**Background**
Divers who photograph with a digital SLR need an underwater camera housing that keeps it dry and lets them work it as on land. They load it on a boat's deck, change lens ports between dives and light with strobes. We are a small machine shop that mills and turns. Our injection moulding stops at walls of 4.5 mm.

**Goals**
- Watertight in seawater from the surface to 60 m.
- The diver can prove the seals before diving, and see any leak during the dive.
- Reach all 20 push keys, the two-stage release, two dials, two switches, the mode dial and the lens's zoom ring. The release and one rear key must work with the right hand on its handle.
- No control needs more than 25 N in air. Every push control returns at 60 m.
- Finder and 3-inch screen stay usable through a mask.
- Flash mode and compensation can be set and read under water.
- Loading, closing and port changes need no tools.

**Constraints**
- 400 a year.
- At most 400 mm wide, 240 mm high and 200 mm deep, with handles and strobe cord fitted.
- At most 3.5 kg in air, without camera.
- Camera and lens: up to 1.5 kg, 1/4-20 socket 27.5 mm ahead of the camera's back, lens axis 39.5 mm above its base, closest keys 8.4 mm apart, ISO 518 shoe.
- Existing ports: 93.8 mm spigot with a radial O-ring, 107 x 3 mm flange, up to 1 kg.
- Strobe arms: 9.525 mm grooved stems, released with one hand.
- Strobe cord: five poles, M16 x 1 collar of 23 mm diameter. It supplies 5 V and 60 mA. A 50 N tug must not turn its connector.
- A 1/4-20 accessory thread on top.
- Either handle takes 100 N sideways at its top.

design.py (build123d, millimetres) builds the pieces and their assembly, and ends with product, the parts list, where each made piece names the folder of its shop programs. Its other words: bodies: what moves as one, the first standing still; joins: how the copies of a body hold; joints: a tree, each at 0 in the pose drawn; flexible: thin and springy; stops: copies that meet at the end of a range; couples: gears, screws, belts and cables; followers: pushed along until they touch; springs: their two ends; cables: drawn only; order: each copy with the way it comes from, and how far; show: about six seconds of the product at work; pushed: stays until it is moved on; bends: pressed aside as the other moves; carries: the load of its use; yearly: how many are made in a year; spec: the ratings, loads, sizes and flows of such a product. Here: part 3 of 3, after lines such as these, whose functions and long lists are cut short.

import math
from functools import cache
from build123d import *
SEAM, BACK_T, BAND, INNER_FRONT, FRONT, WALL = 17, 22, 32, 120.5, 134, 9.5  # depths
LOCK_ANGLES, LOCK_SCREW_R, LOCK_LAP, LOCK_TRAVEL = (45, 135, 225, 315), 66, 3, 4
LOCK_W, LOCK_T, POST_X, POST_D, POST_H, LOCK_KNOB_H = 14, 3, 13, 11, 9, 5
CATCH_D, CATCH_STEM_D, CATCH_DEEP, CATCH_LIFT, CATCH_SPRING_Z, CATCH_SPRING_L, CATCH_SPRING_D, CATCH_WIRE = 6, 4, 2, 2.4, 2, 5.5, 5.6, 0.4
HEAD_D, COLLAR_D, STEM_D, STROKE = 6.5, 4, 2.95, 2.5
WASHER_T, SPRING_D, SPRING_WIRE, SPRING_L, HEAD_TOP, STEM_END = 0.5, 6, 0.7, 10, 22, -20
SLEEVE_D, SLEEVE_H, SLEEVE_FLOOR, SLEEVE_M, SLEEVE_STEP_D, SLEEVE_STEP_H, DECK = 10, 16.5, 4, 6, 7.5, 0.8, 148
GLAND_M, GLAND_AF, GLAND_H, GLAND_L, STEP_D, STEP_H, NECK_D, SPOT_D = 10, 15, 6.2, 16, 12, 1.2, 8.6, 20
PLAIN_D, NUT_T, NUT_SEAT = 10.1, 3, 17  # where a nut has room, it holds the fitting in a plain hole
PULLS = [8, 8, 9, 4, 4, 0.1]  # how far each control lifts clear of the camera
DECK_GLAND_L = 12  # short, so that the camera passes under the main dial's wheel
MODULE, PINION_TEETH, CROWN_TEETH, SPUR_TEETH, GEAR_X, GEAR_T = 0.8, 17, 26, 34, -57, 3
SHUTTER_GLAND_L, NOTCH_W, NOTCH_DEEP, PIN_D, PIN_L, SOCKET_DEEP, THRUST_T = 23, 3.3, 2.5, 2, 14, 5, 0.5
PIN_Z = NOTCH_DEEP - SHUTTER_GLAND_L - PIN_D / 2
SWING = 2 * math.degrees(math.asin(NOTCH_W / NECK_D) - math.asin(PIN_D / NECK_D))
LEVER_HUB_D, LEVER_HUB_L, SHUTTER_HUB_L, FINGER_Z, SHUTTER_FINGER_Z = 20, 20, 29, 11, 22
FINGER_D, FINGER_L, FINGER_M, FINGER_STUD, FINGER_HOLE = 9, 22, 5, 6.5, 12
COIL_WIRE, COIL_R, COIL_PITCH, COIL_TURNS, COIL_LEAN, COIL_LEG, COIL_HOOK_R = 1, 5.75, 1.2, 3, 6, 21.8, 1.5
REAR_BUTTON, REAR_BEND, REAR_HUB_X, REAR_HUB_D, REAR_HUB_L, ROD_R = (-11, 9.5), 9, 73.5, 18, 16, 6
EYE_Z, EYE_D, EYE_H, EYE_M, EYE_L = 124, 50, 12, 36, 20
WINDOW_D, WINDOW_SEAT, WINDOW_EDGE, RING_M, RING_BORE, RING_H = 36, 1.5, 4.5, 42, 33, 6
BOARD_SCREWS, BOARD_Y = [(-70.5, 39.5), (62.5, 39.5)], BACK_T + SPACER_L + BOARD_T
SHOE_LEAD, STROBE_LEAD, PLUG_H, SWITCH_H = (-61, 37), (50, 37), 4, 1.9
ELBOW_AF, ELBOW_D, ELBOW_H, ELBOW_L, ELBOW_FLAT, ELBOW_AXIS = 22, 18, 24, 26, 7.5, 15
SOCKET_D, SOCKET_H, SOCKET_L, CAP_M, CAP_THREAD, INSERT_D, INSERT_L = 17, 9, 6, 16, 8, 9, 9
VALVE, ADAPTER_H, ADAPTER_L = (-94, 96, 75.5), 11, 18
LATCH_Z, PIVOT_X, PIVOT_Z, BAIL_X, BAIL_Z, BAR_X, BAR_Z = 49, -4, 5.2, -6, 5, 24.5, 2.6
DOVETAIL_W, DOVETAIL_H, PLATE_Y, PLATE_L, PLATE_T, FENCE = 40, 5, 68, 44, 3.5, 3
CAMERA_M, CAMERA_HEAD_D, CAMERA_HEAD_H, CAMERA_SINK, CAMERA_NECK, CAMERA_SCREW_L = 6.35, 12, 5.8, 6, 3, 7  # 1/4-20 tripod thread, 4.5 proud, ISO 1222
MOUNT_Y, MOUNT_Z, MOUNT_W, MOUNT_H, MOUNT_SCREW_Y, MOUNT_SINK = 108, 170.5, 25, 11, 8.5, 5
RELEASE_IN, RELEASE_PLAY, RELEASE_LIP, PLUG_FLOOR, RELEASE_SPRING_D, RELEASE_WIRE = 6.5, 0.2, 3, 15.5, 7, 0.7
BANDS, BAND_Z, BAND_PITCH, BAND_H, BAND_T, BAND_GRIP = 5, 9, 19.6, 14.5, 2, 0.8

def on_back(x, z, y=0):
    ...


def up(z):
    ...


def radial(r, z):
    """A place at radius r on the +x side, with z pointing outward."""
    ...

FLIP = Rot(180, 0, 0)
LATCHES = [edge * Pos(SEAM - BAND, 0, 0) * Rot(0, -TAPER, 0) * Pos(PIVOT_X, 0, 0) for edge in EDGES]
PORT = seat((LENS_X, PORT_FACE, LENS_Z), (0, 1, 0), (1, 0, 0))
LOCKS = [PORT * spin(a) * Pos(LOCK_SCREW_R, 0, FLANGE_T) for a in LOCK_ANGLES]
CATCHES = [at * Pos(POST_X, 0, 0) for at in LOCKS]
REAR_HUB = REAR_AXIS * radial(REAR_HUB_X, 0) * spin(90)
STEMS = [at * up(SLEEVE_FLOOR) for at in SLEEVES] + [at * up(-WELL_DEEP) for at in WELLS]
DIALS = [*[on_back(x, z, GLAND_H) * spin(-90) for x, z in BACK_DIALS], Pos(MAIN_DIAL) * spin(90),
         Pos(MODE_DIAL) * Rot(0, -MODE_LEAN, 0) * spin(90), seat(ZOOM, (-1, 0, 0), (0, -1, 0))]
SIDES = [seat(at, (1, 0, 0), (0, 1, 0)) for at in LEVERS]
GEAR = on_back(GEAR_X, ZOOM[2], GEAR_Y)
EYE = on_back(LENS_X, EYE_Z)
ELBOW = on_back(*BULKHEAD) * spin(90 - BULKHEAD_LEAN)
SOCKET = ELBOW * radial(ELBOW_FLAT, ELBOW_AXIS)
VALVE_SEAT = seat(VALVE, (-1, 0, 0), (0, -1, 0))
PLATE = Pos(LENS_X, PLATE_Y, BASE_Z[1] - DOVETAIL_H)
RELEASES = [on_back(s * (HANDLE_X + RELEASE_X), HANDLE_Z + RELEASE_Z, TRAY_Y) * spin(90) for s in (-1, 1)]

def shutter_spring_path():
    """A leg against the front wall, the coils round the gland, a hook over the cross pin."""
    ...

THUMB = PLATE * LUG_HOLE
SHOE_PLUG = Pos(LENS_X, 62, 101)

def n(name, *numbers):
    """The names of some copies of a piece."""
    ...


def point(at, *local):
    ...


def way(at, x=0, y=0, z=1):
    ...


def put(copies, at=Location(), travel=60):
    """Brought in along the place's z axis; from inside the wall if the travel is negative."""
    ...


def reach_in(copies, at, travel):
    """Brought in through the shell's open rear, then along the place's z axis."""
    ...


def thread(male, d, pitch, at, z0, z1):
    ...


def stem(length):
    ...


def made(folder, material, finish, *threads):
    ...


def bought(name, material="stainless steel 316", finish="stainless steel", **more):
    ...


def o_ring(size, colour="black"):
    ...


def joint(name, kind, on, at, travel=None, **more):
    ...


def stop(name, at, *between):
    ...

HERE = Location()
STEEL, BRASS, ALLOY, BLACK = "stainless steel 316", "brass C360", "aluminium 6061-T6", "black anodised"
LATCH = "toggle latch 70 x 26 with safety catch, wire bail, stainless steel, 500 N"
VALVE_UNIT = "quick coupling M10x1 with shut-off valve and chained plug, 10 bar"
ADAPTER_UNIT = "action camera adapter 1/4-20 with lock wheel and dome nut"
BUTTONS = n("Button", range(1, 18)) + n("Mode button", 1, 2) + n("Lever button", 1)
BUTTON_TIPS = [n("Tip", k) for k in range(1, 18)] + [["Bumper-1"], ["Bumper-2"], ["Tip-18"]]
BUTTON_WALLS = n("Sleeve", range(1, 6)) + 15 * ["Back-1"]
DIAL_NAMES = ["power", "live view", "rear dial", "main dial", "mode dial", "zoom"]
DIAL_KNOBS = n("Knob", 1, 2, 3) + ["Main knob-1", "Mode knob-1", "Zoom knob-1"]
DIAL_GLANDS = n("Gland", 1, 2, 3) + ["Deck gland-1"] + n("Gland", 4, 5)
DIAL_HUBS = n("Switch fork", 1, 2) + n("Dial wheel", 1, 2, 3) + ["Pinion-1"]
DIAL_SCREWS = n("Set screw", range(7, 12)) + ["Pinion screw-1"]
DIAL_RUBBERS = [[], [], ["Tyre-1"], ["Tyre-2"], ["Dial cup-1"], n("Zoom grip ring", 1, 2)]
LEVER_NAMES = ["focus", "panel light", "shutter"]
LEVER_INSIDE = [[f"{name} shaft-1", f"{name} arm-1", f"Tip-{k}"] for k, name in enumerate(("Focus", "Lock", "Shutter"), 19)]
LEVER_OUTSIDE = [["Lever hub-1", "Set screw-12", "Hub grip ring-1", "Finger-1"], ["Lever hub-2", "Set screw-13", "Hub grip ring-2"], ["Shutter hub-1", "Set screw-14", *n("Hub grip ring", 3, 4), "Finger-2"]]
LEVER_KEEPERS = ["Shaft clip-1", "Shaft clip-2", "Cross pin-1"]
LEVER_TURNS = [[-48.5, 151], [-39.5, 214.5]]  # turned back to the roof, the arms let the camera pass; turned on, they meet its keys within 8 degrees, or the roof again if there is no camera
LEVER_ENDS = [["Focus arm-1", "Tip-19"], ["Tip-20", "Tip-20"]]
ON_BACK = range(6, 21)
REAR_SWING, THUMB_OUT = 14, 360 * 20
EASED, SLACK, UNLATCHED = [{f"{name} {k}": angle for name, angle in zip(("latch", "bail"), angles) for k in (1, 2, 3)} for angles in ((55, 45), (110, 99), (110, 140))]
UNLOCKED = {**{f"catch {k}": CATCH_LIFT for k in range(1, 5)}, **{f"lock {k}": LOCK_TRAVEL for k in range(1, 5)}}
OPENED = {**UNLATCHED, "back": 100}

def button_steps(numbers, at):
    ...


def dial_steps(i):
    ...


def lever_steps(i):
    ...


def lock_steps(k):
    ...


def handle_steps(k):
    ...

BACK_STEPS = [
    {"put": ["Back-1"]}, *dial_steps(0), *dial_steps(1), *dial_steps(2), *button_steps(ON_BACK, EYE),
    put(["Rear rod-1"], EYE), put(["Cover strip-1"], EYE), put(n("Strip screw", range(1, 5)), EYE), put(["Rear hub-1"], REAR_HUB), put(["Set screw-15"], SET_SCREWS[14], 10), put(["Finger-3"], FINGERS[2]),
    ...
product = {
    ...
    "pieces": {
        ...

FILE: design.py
        "Back": made("back", "PC", "clear", *[thread(False, GLAND_M, 1, at, 0, -GLAND_L) for at in DIALS[:3]], thread(False, EYE_M, 1.5, EYE, 0, -BACK_T)),
        "Hook": made("hook", STEEL, "stainless steel"),
        "Hook shim": made("hook_shim", STEEL, "stainless steel"),
        "Port cover": made("port_cover", "acetal (POM)", "black plastic"),
        "Port lock": made("port_lock", "acetal (POM)", "black plastic"),

        "Lock pin": made("lock_pin", STEEL, "stainless steel", thread(True, 3, 0.5, up(POST_H), 1.3, LOCK_KNOB_H)),
        "Lock spring": made("lock_spring", "stainless spring steel 301", "stainless steel"),
        "Lock knob": made("lock_knob", ALLOY, BLACK, thread(False, 3, 0.5, HERE, 0, LOCK_KNOB_H)),
        "Sleeve": made("sleeve", BRASS, "nickel", thread(True, SLEEVE_M, 0.75, HERE, -1.5, -9)),
        "Button": made("button", STEEL, "stainless steel"),
        "Mode button": made("mode_button", STEEL, "stainless steel"),
        "Lever button": made("lever_button", STEEL, "stainless steel"),
        "Button spring": made("button_spring", "stainless spring steel 301", "stainless steel"),
        "Tip": made("tip", "rubber EPDM", "black rubber"),
        "Gland": made("gland", BRASS, "nickel", stem(GLAND_L)),
        "Deck gland": made("deck_gland", BRASS, "nickel", stem(DECK_GLAND_L)),
        "Shutter gland": made("shutter_gland", BRASS, "nickel", stem(SHUTTER_GLAND_L - 3)),
        "Shaft": made("shaft", STEEL, "stainless steel"),
        "Knob": made("knob", ALLOY, BLACK),
        "Main knob": made("main_knob", ALLOY, BLACK),
        "Mode knob": made("mode_knob", ALLOY, BLACK),
        "Zoom knob": made("zoom_knob", ALLOY, BLACK),
        "Switch fork": made("switch_fork", ALLOY, BLACK),
        "Dial wheel": made("dial_wheel", ALLOY, BLACK),
        "Dial cup": made("dial_cup", "silicone", "#9db2c6 rubber"),
        "Pinion": made("pinion", ALLOY, BLACK),
        "Zoom gear": made("zoom_gear", "acetal (POM)", "black plastic"),
        "Focus shaft": made("focus_shaft", STEEL, "stainless steel"),
        "Lock shaft": made("lock_shaft", STEEL, "stainless steel"),
        "Shutter shaft": made("shutter_shaft", STEEL, "stainless steel"),
        "Focus arm": made("focus_arm", STEEL, "stainless steel"),
        "Lock arm": made("lock_arm", STEEL, "stainless steel"),
        "Shutter arm": made("shutter_arm", STEEL, "stainless steel"),
        "Shutter spring": {**made("shutter_spring", "stainless spring steel 301", "stainless steel"), "flexible": True},
        "Lever hub": made("lever_hub", ALLOY, BLACK, thread(False, FINGER_M, 0.8, radial(0, FINGER_Z), 2.5, 10)),
        "Shutter hub": made("shutter_hub", ALLOY, BLACK, thread(False, FINGER_M, 0.8, radial(0, SHUTTER_FINGER_Z), 0, 10)),
        "Rear hub": made("rear_hub", ALLOY, BLACK, thread(False, FINGER_M, 0.8, radial(0, REAR_HUB_L / 2), 2, 9)),
        "Finger": made("finger", ALLOY, BLACK, thread(True, FINGER_M, 0.8, HERE, -1.5, -FINGER_STUD)),
        "Rear rod": made("rear_rod", STEEL, "stainless steel"),
        "Cover strip": made("cover_strip", "aluminium 5052-H32", BLACK),
        "Eyepiece": made("eyepiece", ALLOY, BLACK, thread(True, EYE_M, 1.5, HERE, -4, -EYE_L), thread(False, RING_M, 1, HERE, EYE_H - 4, EYE_H)),
        "Lens ring": made("lens_ring", ALLOY, BLACK, thread(True, RING_M, 1, HERE, 0, RING_H)),
        "Screen frame": made("screen_frame", "foam", "black foam"),
        "Scale": made("scale", "acrylic", "#e6cc35 plastic"),
        "Flash board": made("flash_board", "FR4", "black plastic"),
        "Elbow": made("elbow", BRASS, "nickel", stem(ELBOW_L), thread(False, GLAND_M, 1, radial(ELBOW_FLAT, ELBOW_AXIS), 0, -8)),
        "Socket": made("socket", BRASS, "nickel", thread(True, GLAND_M, 1, HERE, -1.6, -SOCKET_L), thread(True, CAP_M, 1, HERE, SOCKET_H + 1.6, SOCKET_H + CAP_THREAD)),
        "Socket cap": made("socket_cap", BRASS, "nickel", thread(False, CAP_M, 1, HERE, 0, CAP_THREAD - 1.3)),
        "Valve adapter": made("valve_adapter", BRASS, "nickel", stem(ADAPTER_L), thread(False, GLAND_M, 1, HERE, ADAPTER_H, ADAPTER_H - 7)),
        "Camera base": made("camera_base", ALLOY, BLACK),
        "Camera plate": made("camera_plate", ALLOY, BLACK, thread(False, CAMERA_M, 1.27, HERE, CAMERA_SINK, DOVETAIL_H + PLATE_T)),
        "Camera screw": made("camera_screw", STEEL, "stainless steel", thread(True, CAMERA_M, 1.27, HERE, CAMERA_NECK, CAMERA_SCREW_L)),
        "Top mount": made("top_mount", ALLOY, "aluminium", thread(False, CAMERA_M, 1.27, HERE, 0, MOUNT_H)),
        "Tray": made("tray", "aluminium A356", "black paint"),
        "Handle": made("handle", ALLOY, BLACK),
        "Grip band": made("grip_band", "silicone", "#e23c44 rubber"),
        "Release button": made("release_button", BRASS, "nickel"),
        "Release plug": made("release_plug", BRASS, "nickel"),
        "Release spring": made("release_spring", "stainless spring steel 301", "stainless steel"),
        "Main ring": bought("O-ring 180 x 4, NBR 50", "rubber NBR", "black rubber", grams=9),  # soft, so that the latches stay within their rating
        "Port ring": o_ring("89x2.5"),
        "Sleeve seal": o_ring("7.5x1"),
        "Button seal": o_ring("3x1.5"),
        "Face seal": o_ring("12x1.5", "#b5482f"),
        "Shaft seal": o_ring("4.5x1.5"),
        "Zoom grip ring": o_ring("34x2", "#e23c44"),
        "Hub grip ring": o_ring("16x2", "#eda75a"),
        "Tyre": o_ring("11x3"),
        "Base seal": o_ring("5x1.5"),
        "Eyepiece seal": o_ring("38x2"),
        "Lens seal": o_ring("35.5x1.5"),
        "Bumper": bought("self-adhesive rubber bumper 3 x 3", "silicone", "black rubber", grams=0.02),
        "Latch base": bought(LATCH, grams=7),
        "Latch lever": bought(LATCH, grams=10),
        "Latch bail": bought(LATCH, grams=3.5),
        "Hook screw": bought("ISO7045 M3x8"),
        "Latch screw": bought("ISO7045 M3x8"),
        "Lock screw": bought("pan head screw M4 x 12 with a nylon locking patch, DIN 267-28", grams=1.9, threads=[thread(True, 4, 0.7, HERE, 0, -12)]),
        "Gear screw": bought("ISO7045 M3x18"),
        "Strip screw": bought("ISO7045 M2x8"),
        "Board screw": bought("ISO7045 M3x18"),
        "Base screw": bought("flanged button head screw M5 x 20, ISO 7380-2, A4", grams=4.2, threads=[thread(True, 5, 0.8, HERE, 0, -20)]),
        "Release screw": bought("ISO4762 M3x18"),
        "Mount screw": bought("ISO4762 M3x12"),
        "Tray screw": bought("ISO7380 M5x16"),
        "Handle screw": bought("ISO7380 M6x30"),
        "Set screw": bought("ISO4026 M4x4"),
        "Pinion screw": bought("ISO4026 M3x3"),
        "Thumb screw": bought("knurled thumb screw M3 x 10, with collar, head 12 x 7.5", grams=3.9, threads=[thread(True, 3, 0.5, HERE, 0, -10)]),
        "Wave washer": bought("wave spring washer 4.3 x 9 x 0.2, 1 mm free height, 40 N/mm, stainless", grams=0.08),
        "Gear washer": bought("ISO7089 M3"),
        "Button washer": bought("narrow washer no. 4, 3.2 x 6.35 x 0.5, spring-hard stainless", "stainless spring steel 301", grams=0.09),
        "Thrust washer": bought("thrust washer 5.1 x 10 x 0.5, PTFE", "PTFE", "white plastic", grams=0.06),
        "E-clip": bought("DIN6799 2.3", flexible=True),
        "Shaft clip": bought("DIN6799 3.2", flexible=True),
        "Elbow pin": bought("ISO2338 3x10"),
        "Cross pin": bought("hardened dowel pin 2 x 14, ISO 8734 C1", "stainless steel 420", grams=0.34),
        "Dowel": bought("ISO2338 3x20"),
        "Spacer": bought("round spacer M3 x 10, bore 3.2, outside 6, nylon", "PA6", "natural white nylon", grams=0.23),
        "Grommet": bought("sleeve grommet for a 5 mm hole and a 3 mm cable", "rubber EPDM", "black rubber", grams=0.2),
        "Panel nut": bought("thin panel nut M10x1, hexagon 14, 3 thick, brass", "brass", "nickel", grams=2.5, threads=[thread(False, GLAND_M, 1, HERE, 0, NUT_T)]),
        "Window lens": bought("singlet lens 36 mm, plano-convex, f 110 mm, glass", "glass", "clear glass", grams=13),
        "Field lens": bought("singlet lens 25 mm, plano-concave, f -100 mm, glass", "glass", "clear glass", grams=3),
        "Contact insert": bought("five-pole socket insert 9 mm for a strobe sync cord", "PA6", "black plastic", grams=1),
        "Hot-shoe plug": bought("hot-shoe plug ISO 518, five contacts", "ABS", "black plastic", grams=5),
        "Coupling": bought(VALVE_UNIT, "brass", "chrome", grams=18, threads=[thread(True, GLAND_M, 1, HERE, -1.6, -5.5)]),
        "Valve plug": bought(VALVE_UNIT, "acetal (POM)", "black plastic", grams=2),
        "Bead chain": bought(VALVE_UNIT, grams=0.7),
        "Prong adapter": bought(ADAPTER_UNIT, "PC", "black plastic", grams=9, threads=[thread(True, CAMERA_M, 1.27, HERE, 0, -6)]),
        "Lock wheel": bought(ADAPTER_UNIT, "PC", "black plastic", grams=4),
        "Dome nut": bought(ADAPTER_UNIT, grams=1.5),
    },
    "bodies": {
        "shell": ["Shell-1"],
        "back": [*[f"{name}-1" for name in ("Back", "Main ring", "Cover strip", "Eyepiece", "Eyepiece seal", "Window lens", "Lens seal", "Lens ring", "Field lens", "Screen frame", "Scale",
                                            "Flash board", "Hot-shoe plug", "Elbow", "Elbow pin", "Grommet", "Socket", "Contact insert")],
                 *[c for name in ("Hook", "Hook shim", "Hook screw", "Gland", "Face seal", "Shaft seal") for c in n(name, 1, 2, 3)],
                 *[c for name in ("Button spring", "Button washer", "Button seal") for c in n(name, ON_BACK)],
                 "Panel nut-4", *n("Face seal", 12, 13, 14), *n("Strip screw", range(1, 5)), *n("Spacer", 2, 3), *n("Board screw", 1, 2)],
        **{f"button {k}": [BUTTONS[k - 1], f"E-clip-{k}", *BUTTON_TIPS[k - 1]] for k in range(1, 21)},
        **{name: [f"Shaft-{i + 1}", DIAL_KNOBS[i], f"Set screw-{i + 1}", DIAL_HUBS[i], DIAL_SCREWS[i], *DIAL_RUBBERS[i]] for i, name in enumerate(DIAL_NAMES)},
        "zoom gear": ["Zoom gear-1"],
        **{name: LEVER_INSIDE[i] + LEVER_OUTSIDE[i] + [LEVER_KEEPERS[i]] for i, name in enumerate(LEVER_NAMES)},
        "rear lever": ["Rear rod-1", "Rear hub-1", "Set screw-15", "Finger-3"],
        "cap": ["Socket cap-1"],
        "thumb screw": ["Thumb screw-1"],
        **{f"latch {k}": n("Latch lever", k) for k in (1, 2, 3)},
        **{f"bail {k}": n("Latch bail", k) for k in (1, 2, 3)},
        **{f"lock {k}": n("Port lock", k) + n("Lock spring", k) for k in range(1, 5)},
        **{f"catch {k}": n("Lock pin", k) + n("Lock knob", k) for k in range(1, 5)},
        "cover": ["Port cover-1", "Port ring-1"],
        "plate": ["Camera plate-1", "Camera screw-1"],
        **{f"release {k}": n("Release button", k) for k in (1, 2)},
    },
    "joins": [
        *[[tip, BUTTONS[i], "press" if "Tip" in tip else "glue"] for i, tips in enumerate(BUTTON_TIPS) for tip in tips],
        *[[arm, shaft, "braze"] for shaft, arm, tip in LEVER_INSIDE],  # silver, by induction, which leaves the rod its drawn temper
        *[[tip, arm, "press"] for shaft, arm, tip in LEVER_INSIDE], ["Cross pin-1", "Shutter shaft-1", "press"], ["Grommet-1", "Elbow-1", "press"], ["Elbow pin-1", "Elbow-1", "press"],
        ["Main ring-1", "Back-1", "press"], ["Dial cup-1", "Dial wheel-3", "press"], ["Field lens-1", "Eyepiece-1", "glue"],
        ["Contact insert-1", "Socket-1", "glue"],  # the same epoxy pots the lead all through socket and elbow
        ["Screen frame-1", "Back-1", "glue"], ["Scale-1", "Back-1", "glue"],
        *[[f"Grip band-{k + 1}", f"Handle-{k // BANDS + 1}", "press"] for k in range(2 * BANDS)],
        *[[f"Dowel-{k}", f"Handle-{k}", "press"] for k in (1, 2)],
    ],
    "joints": [
        *[joint(f"latch {k}", "hinge", "shell", at * up(PIVOT_Z) * Rot(-90, 0, 0), [0, 110]) for k, at in enumerate(LATCHES, 1)],
        *[joint(f"bail {k}", "hinge", f"latch {k}", at * Pos(BAIL_X, 0, BAIL_Z) * Rot(90, 0, 0), [0, 140]) for k, at in enumerate(LATCHES, 1)],
        joint("back", "slide", "shell", EYE, [0, 100], comes_out=True, after=UNLATCHED, holds_by="hand"),  # the spigot guides it for 5 mm, and then the hands carry it
        *[joint(f"button {k}", "slide", "back" if k in ON_BACK else "shell", at * FLIP, [0, STROKE]) for k, at in enumerate(STEMS, 1)],
        *[joint(name, "turn-slide", "back" if i < 3 else "shell", DIALS[i], {"slide": [0, PULLS[i]]}, holds_by=[f"Shaft seal-{i + 1}", f"Shaft-{i + 1}"]) for i, name in enumerate(DIAL_NAMES[:5])],
        joint("zoom", "hinge", "shell", DIALS[5], holds_by=["Shaft seal-6", "Shaft-6"]),
        joint("zoom gear", "hinge", "shell", GEAR),
        *[joint(name, "hinge", "shell", SIDES[i], LEVER_TURNS[i], holds_by=[f"Shaft seal-{i + 7}", LEVER_INSIDE[i][0]]) for i, name in enumerate(LEVER_NAMES[:2])],
        joint("shutter", "hinge", "shell", SIDES[2], [0, SWING]),
        joint("rear lever", "hinge", "back", REAR_HUB * FLIP, [0, REAR_SWING], holds_by="hand"),  # the spring of its button brings it back
        joint("cap", "screw", "back", SOCKET, [0, 360 * CAP_THREAD], pitch=1, comes_out=True),
        joint("thumb screw", "screw", "shell", THUMB, [0, THUMB_OUT], pitch=0.5, comes_out=True, after=OPENED),
        *[joint(f"lock {k}", "slide", "shell", at * radial(0, 0), [0, LOCK_TRAVEL], after={f"catch {k}": CATCH_LIFT}, holds_by=[f"Lock pin-{k}", "Shell-1"]) for k, at in enumerate(LOCKS, 1)],
        *[joint(f"catch {k}", "slide", f"lock {k}", at, [0, CATCH_LIFT]) for k, at in enumerate(CATCHES, 1)],
        joint("cover", "slide", "shell", PORT, [0, 30], comes_out=True, after=UNLOCKED),
        joint("plate", "slide", "shell", PLATE * Rot(90, 0, 0), [0, 45], comes_out=True, after={**OPENED, "thumb screw": THUMB_OUT}, holds_by=["Thumb screw-1", "Camera plate-1"]),
        *[joint(f"release {k}", "slide", "shell", at * FLIP, [0, STROKE]) for k, at in enumerate(RELEASES, 1)],
    ],
    "stops": [
        *[s for k in range(1, 21) for s in (stop(f"button {k}", 0, f"E-clip-{k}", BUTTON_WALLS[k - 1]), stop(f"button {k}", STROKE, BUTTONS[k - 1], f"Button washer-{k}"))],
        *[s for i, name in enumerate(DIAL_NAMES[:5]) for s in (stop(f"{name}.slide", 0, DIAL_KNOBS[i], DIAL_GLANDS[i]), stop(f"{name}.slide", PULLS[i], DIAL_HUBS[i], DIAL_GLANDS[i]))],
        *[stop(name, at, end, "Shell-1") for name, turns, ends in zip(LEVER_NAMES, LEVER_TURNS, LEVER_ENDS) for at, end in zip(turns, ends)],
        *[stop("shutter", at, "Cross pin-1", "Shutter gland-1") for at in (0, SWING)],
        *[stop(f"lock {k}", at, f"Port lock-{k}", f"Lock screw-{k}") for k in range(1, 5) for at in (0, LOCK_TRAVEL)],
        *[stop(f"catch {k}", at, f"Lock {part}-{k}", f"Port lock-{k}") for k in range(1, 5) for at, part in ((0, "knob"), (CATCH_LIFT, "pin"))],
        *[s for k in (1, 2) for s in (stop(f"release {k}", 0, f"Release button-{k}", f"Release screw-{k + 1}"), stop(f"release {k}", STROKE, f"Release button-{k}", f"Release plug-{k}"))],
        stop("back", 0, "Back-1", "Shell-1"), stop("cover", 0, "Port cover-1", "Shell-1"), stop("plate", 0, "Camera plate-1", "Camera base-1"),
    ],

    "couples": [{"follows": "zoom gear", "drive": "zoom", "ratio": PINION_TEETH / CROWN_TEETH, "between": ["Zoom gear-1", "Pinion-1"]}],
    "followers": [{"joint": "button 20", "between": ["Lever button-1", "Rear rod-1"], "toward": -1},
                  *[{"joint": f"bail {k}", "between": [f"Latch bail-{k}", f"Hook-{k}"], "pushed": True} for k in (1, 2, 3)]],
    "bends": [[bumper, "Flash board-1"] for bumper in n("Bumper", 1, 2)],
    "springs": [
        *[{"copy": f"Button spring-{k}", "from": ["back" if k in ON_BACK else "shell", point(at, 0, 0, WASHER_T)], "to": [f"button {k}", point(at, 0, 0, WASHER_T + SPRING_L)]} for k, at in enumerate(STEMS, 1)],
        *[{"copy": f"Lock spring-{k}", "from": [f"catch {k}", point(at, 0, 0, CATCH_SPRING_Z)], "to": [f"lock {k}", point(at, 0, 0, CATCH_SPRING_Z + CATCH_SPRING_L)]} for k, at in enumerate(CATCHES, 1)],
        *[{"copy": f"Release spring-{k}", "from": ["shell", point(at, 0, 0, -PLUG_FLOOR)], "to": [f"release {k}", point(at, 0, 0, -RELEASE_IN)]} for k, at in enumerate(RELEASES, 1)],
        {"copy": "Shutter spring-1", "from": ["shell", point(SIDES[2], *shutter_spring_path() @ 0)], "to": ["shutter", point(SIDES[2], -PIN_D / 2, COIL_R, PIN_Z)]},
    ],
    "cables": [
        {"d": 3.5, "finish": "black rubber", "through": [["back", point(on_back(*SHOE_LEAD, BOARD_Y + PLUG_H)), [0, 1, 0]], ["back", [-73, 52, 55], [-0.2, 1, 1]], ["back", [-72, 86, 84], [0.3, 0.6, 1]],
                                                         ["back", [-40, 106, 100], [1, 0, -0.3]], ["back", [-24, 88, 74], [-0.6, -1, -0.4]],  # slack, to reach the camera's shoe with the back lifted off
                                                         ["back", [-48, 66, 88], [-0.2, -0.3, 1]], ["back", point(SHOE_PLUG, -10, 0, 7), [1, 0, 0]]]},
        {"d": 3, "finish": "black rubber", "through": [["back", point(on_back(*STROBE_LEAD, BOARD_Y + PLUG_H)), [0, 1, 0]], ["back", [67, 48, 41], [1, 0.2, 0.6]], ["back", [76, 42, 62], [0.1, -0.3, 1]],
                                                       ["back", point(ELBOW, 0, 0, -ELBOW_L - 2), [0, -1, 0]], ["back", point(ELBOW, 0, 0, ELBOW_AXIS - 3), [0, -1, 0]],
                                                       ["back", point(SOCKET, 0, 0, SOCKET_H + CAP_THREAD + STEP_H - INSERT_L - 3), way(SOCKET)]]},
    ],

    "order": [
        {"put": ["Shell-1"]},
        *[step for i in (2, 1) for step in lever_steps(i)],
        *[put([c], GEAR, 150) for c in ("Spacer-1", "Zoom gear-1", "Gear washer-1", "Gear screw-1")], *dial_steps(5), *dial_steps(4), *dial_steps(3),
        put(n("Sleeve seal", range(1, 6))), put(n("Sleeve", range(1, 6))), *button_steps(range(1, 6), HERE), *lever_steps(0),
        *[put(copies, VALVE_SEAT) for copies in (["Face seal-10"], ["Valve adapter-1"], ["Face seal-11"], ["Coupling-1", "Valve plug-1", "Bead chain-1"])], reach_in(["Panel nut-3"], VALVE_SEAT, -10),
        put(["Top mount-1"]), put(n("Mount screw", 1, 2)), put(["Prong adapter-1", "Lock wheel-1", "Dome nut-1"]),
        reach_in(["Camera base-1"], HERE, 2), put(n("Base seal", 1, 2), HERE, -20), put(n("Base screw", 1, 2), HERE, -40),
        {"group": "plate", "steps": [{"put": ["Camera plate-1"]}, put(["Camera screw-1"], HERE, -20)]}, put(["@plate"], EYE, 120), put(["Thumb screw-1"], EYE),
        put(["Tray-1"], HERE, -40), put(n("Tray screw", 1, 2), HERE, -40), *handle_steps(1), *handle_steps(2),
        {"group": "cover", "steps": [{"put": ["Port cover-1"]}, put(["Port ring-1"], PORT, -20)]}, put(["@cover"], PORT),
        *[step for k in range(1, 5) for step in lock_steps(k)],
        {"group": "back", "steps": BACK_STEPS}, put(["@back"], EYE, 120),
        *[step for k, at in enumerate(LATCHES, 1) for step in (
            {"put": [f"Latch {part}-{k}" for part in ("base", "lever", "bail")], "path": [way(at, 4, 0, 0), way(at, z=25)]}, put(n("Latch screw", 2 * k - 1, 2 * k), at, 25))],
    ],
    "show": [
        {"move": {"shutter": SWING, "zoom": 180}, "seconds": 1}, {"light": True, "move": {"shutter": 0, "rear lever": REAR_SWING, "button 13": STROKE, "button 19": STROKE, "mode dial.turn": 90}, "seconds": 1},
        {"move": {"rear lever": 0, "button 13": 0, "button 19": 0, "rear dial.turn": 120}, "seconds": 1},
        *[{"move": stage, "seconds": 0.5} for stage in (EASED, SLACK, UNLATCHED)], {"move": {**UNLATCHED, "back": 45}, "seconds": 1.5},
    ],
    "carries": [{"on": ["Camera plate-1"], "newtons": 15}],
    "spec": {"size": [348, None, 216], "volts": 5, "watts": 0.25, "ip": 68, "mates": [["Top mount-1", "1/4-20"], ["Camera screw-1", "1/4-20"]]},
}
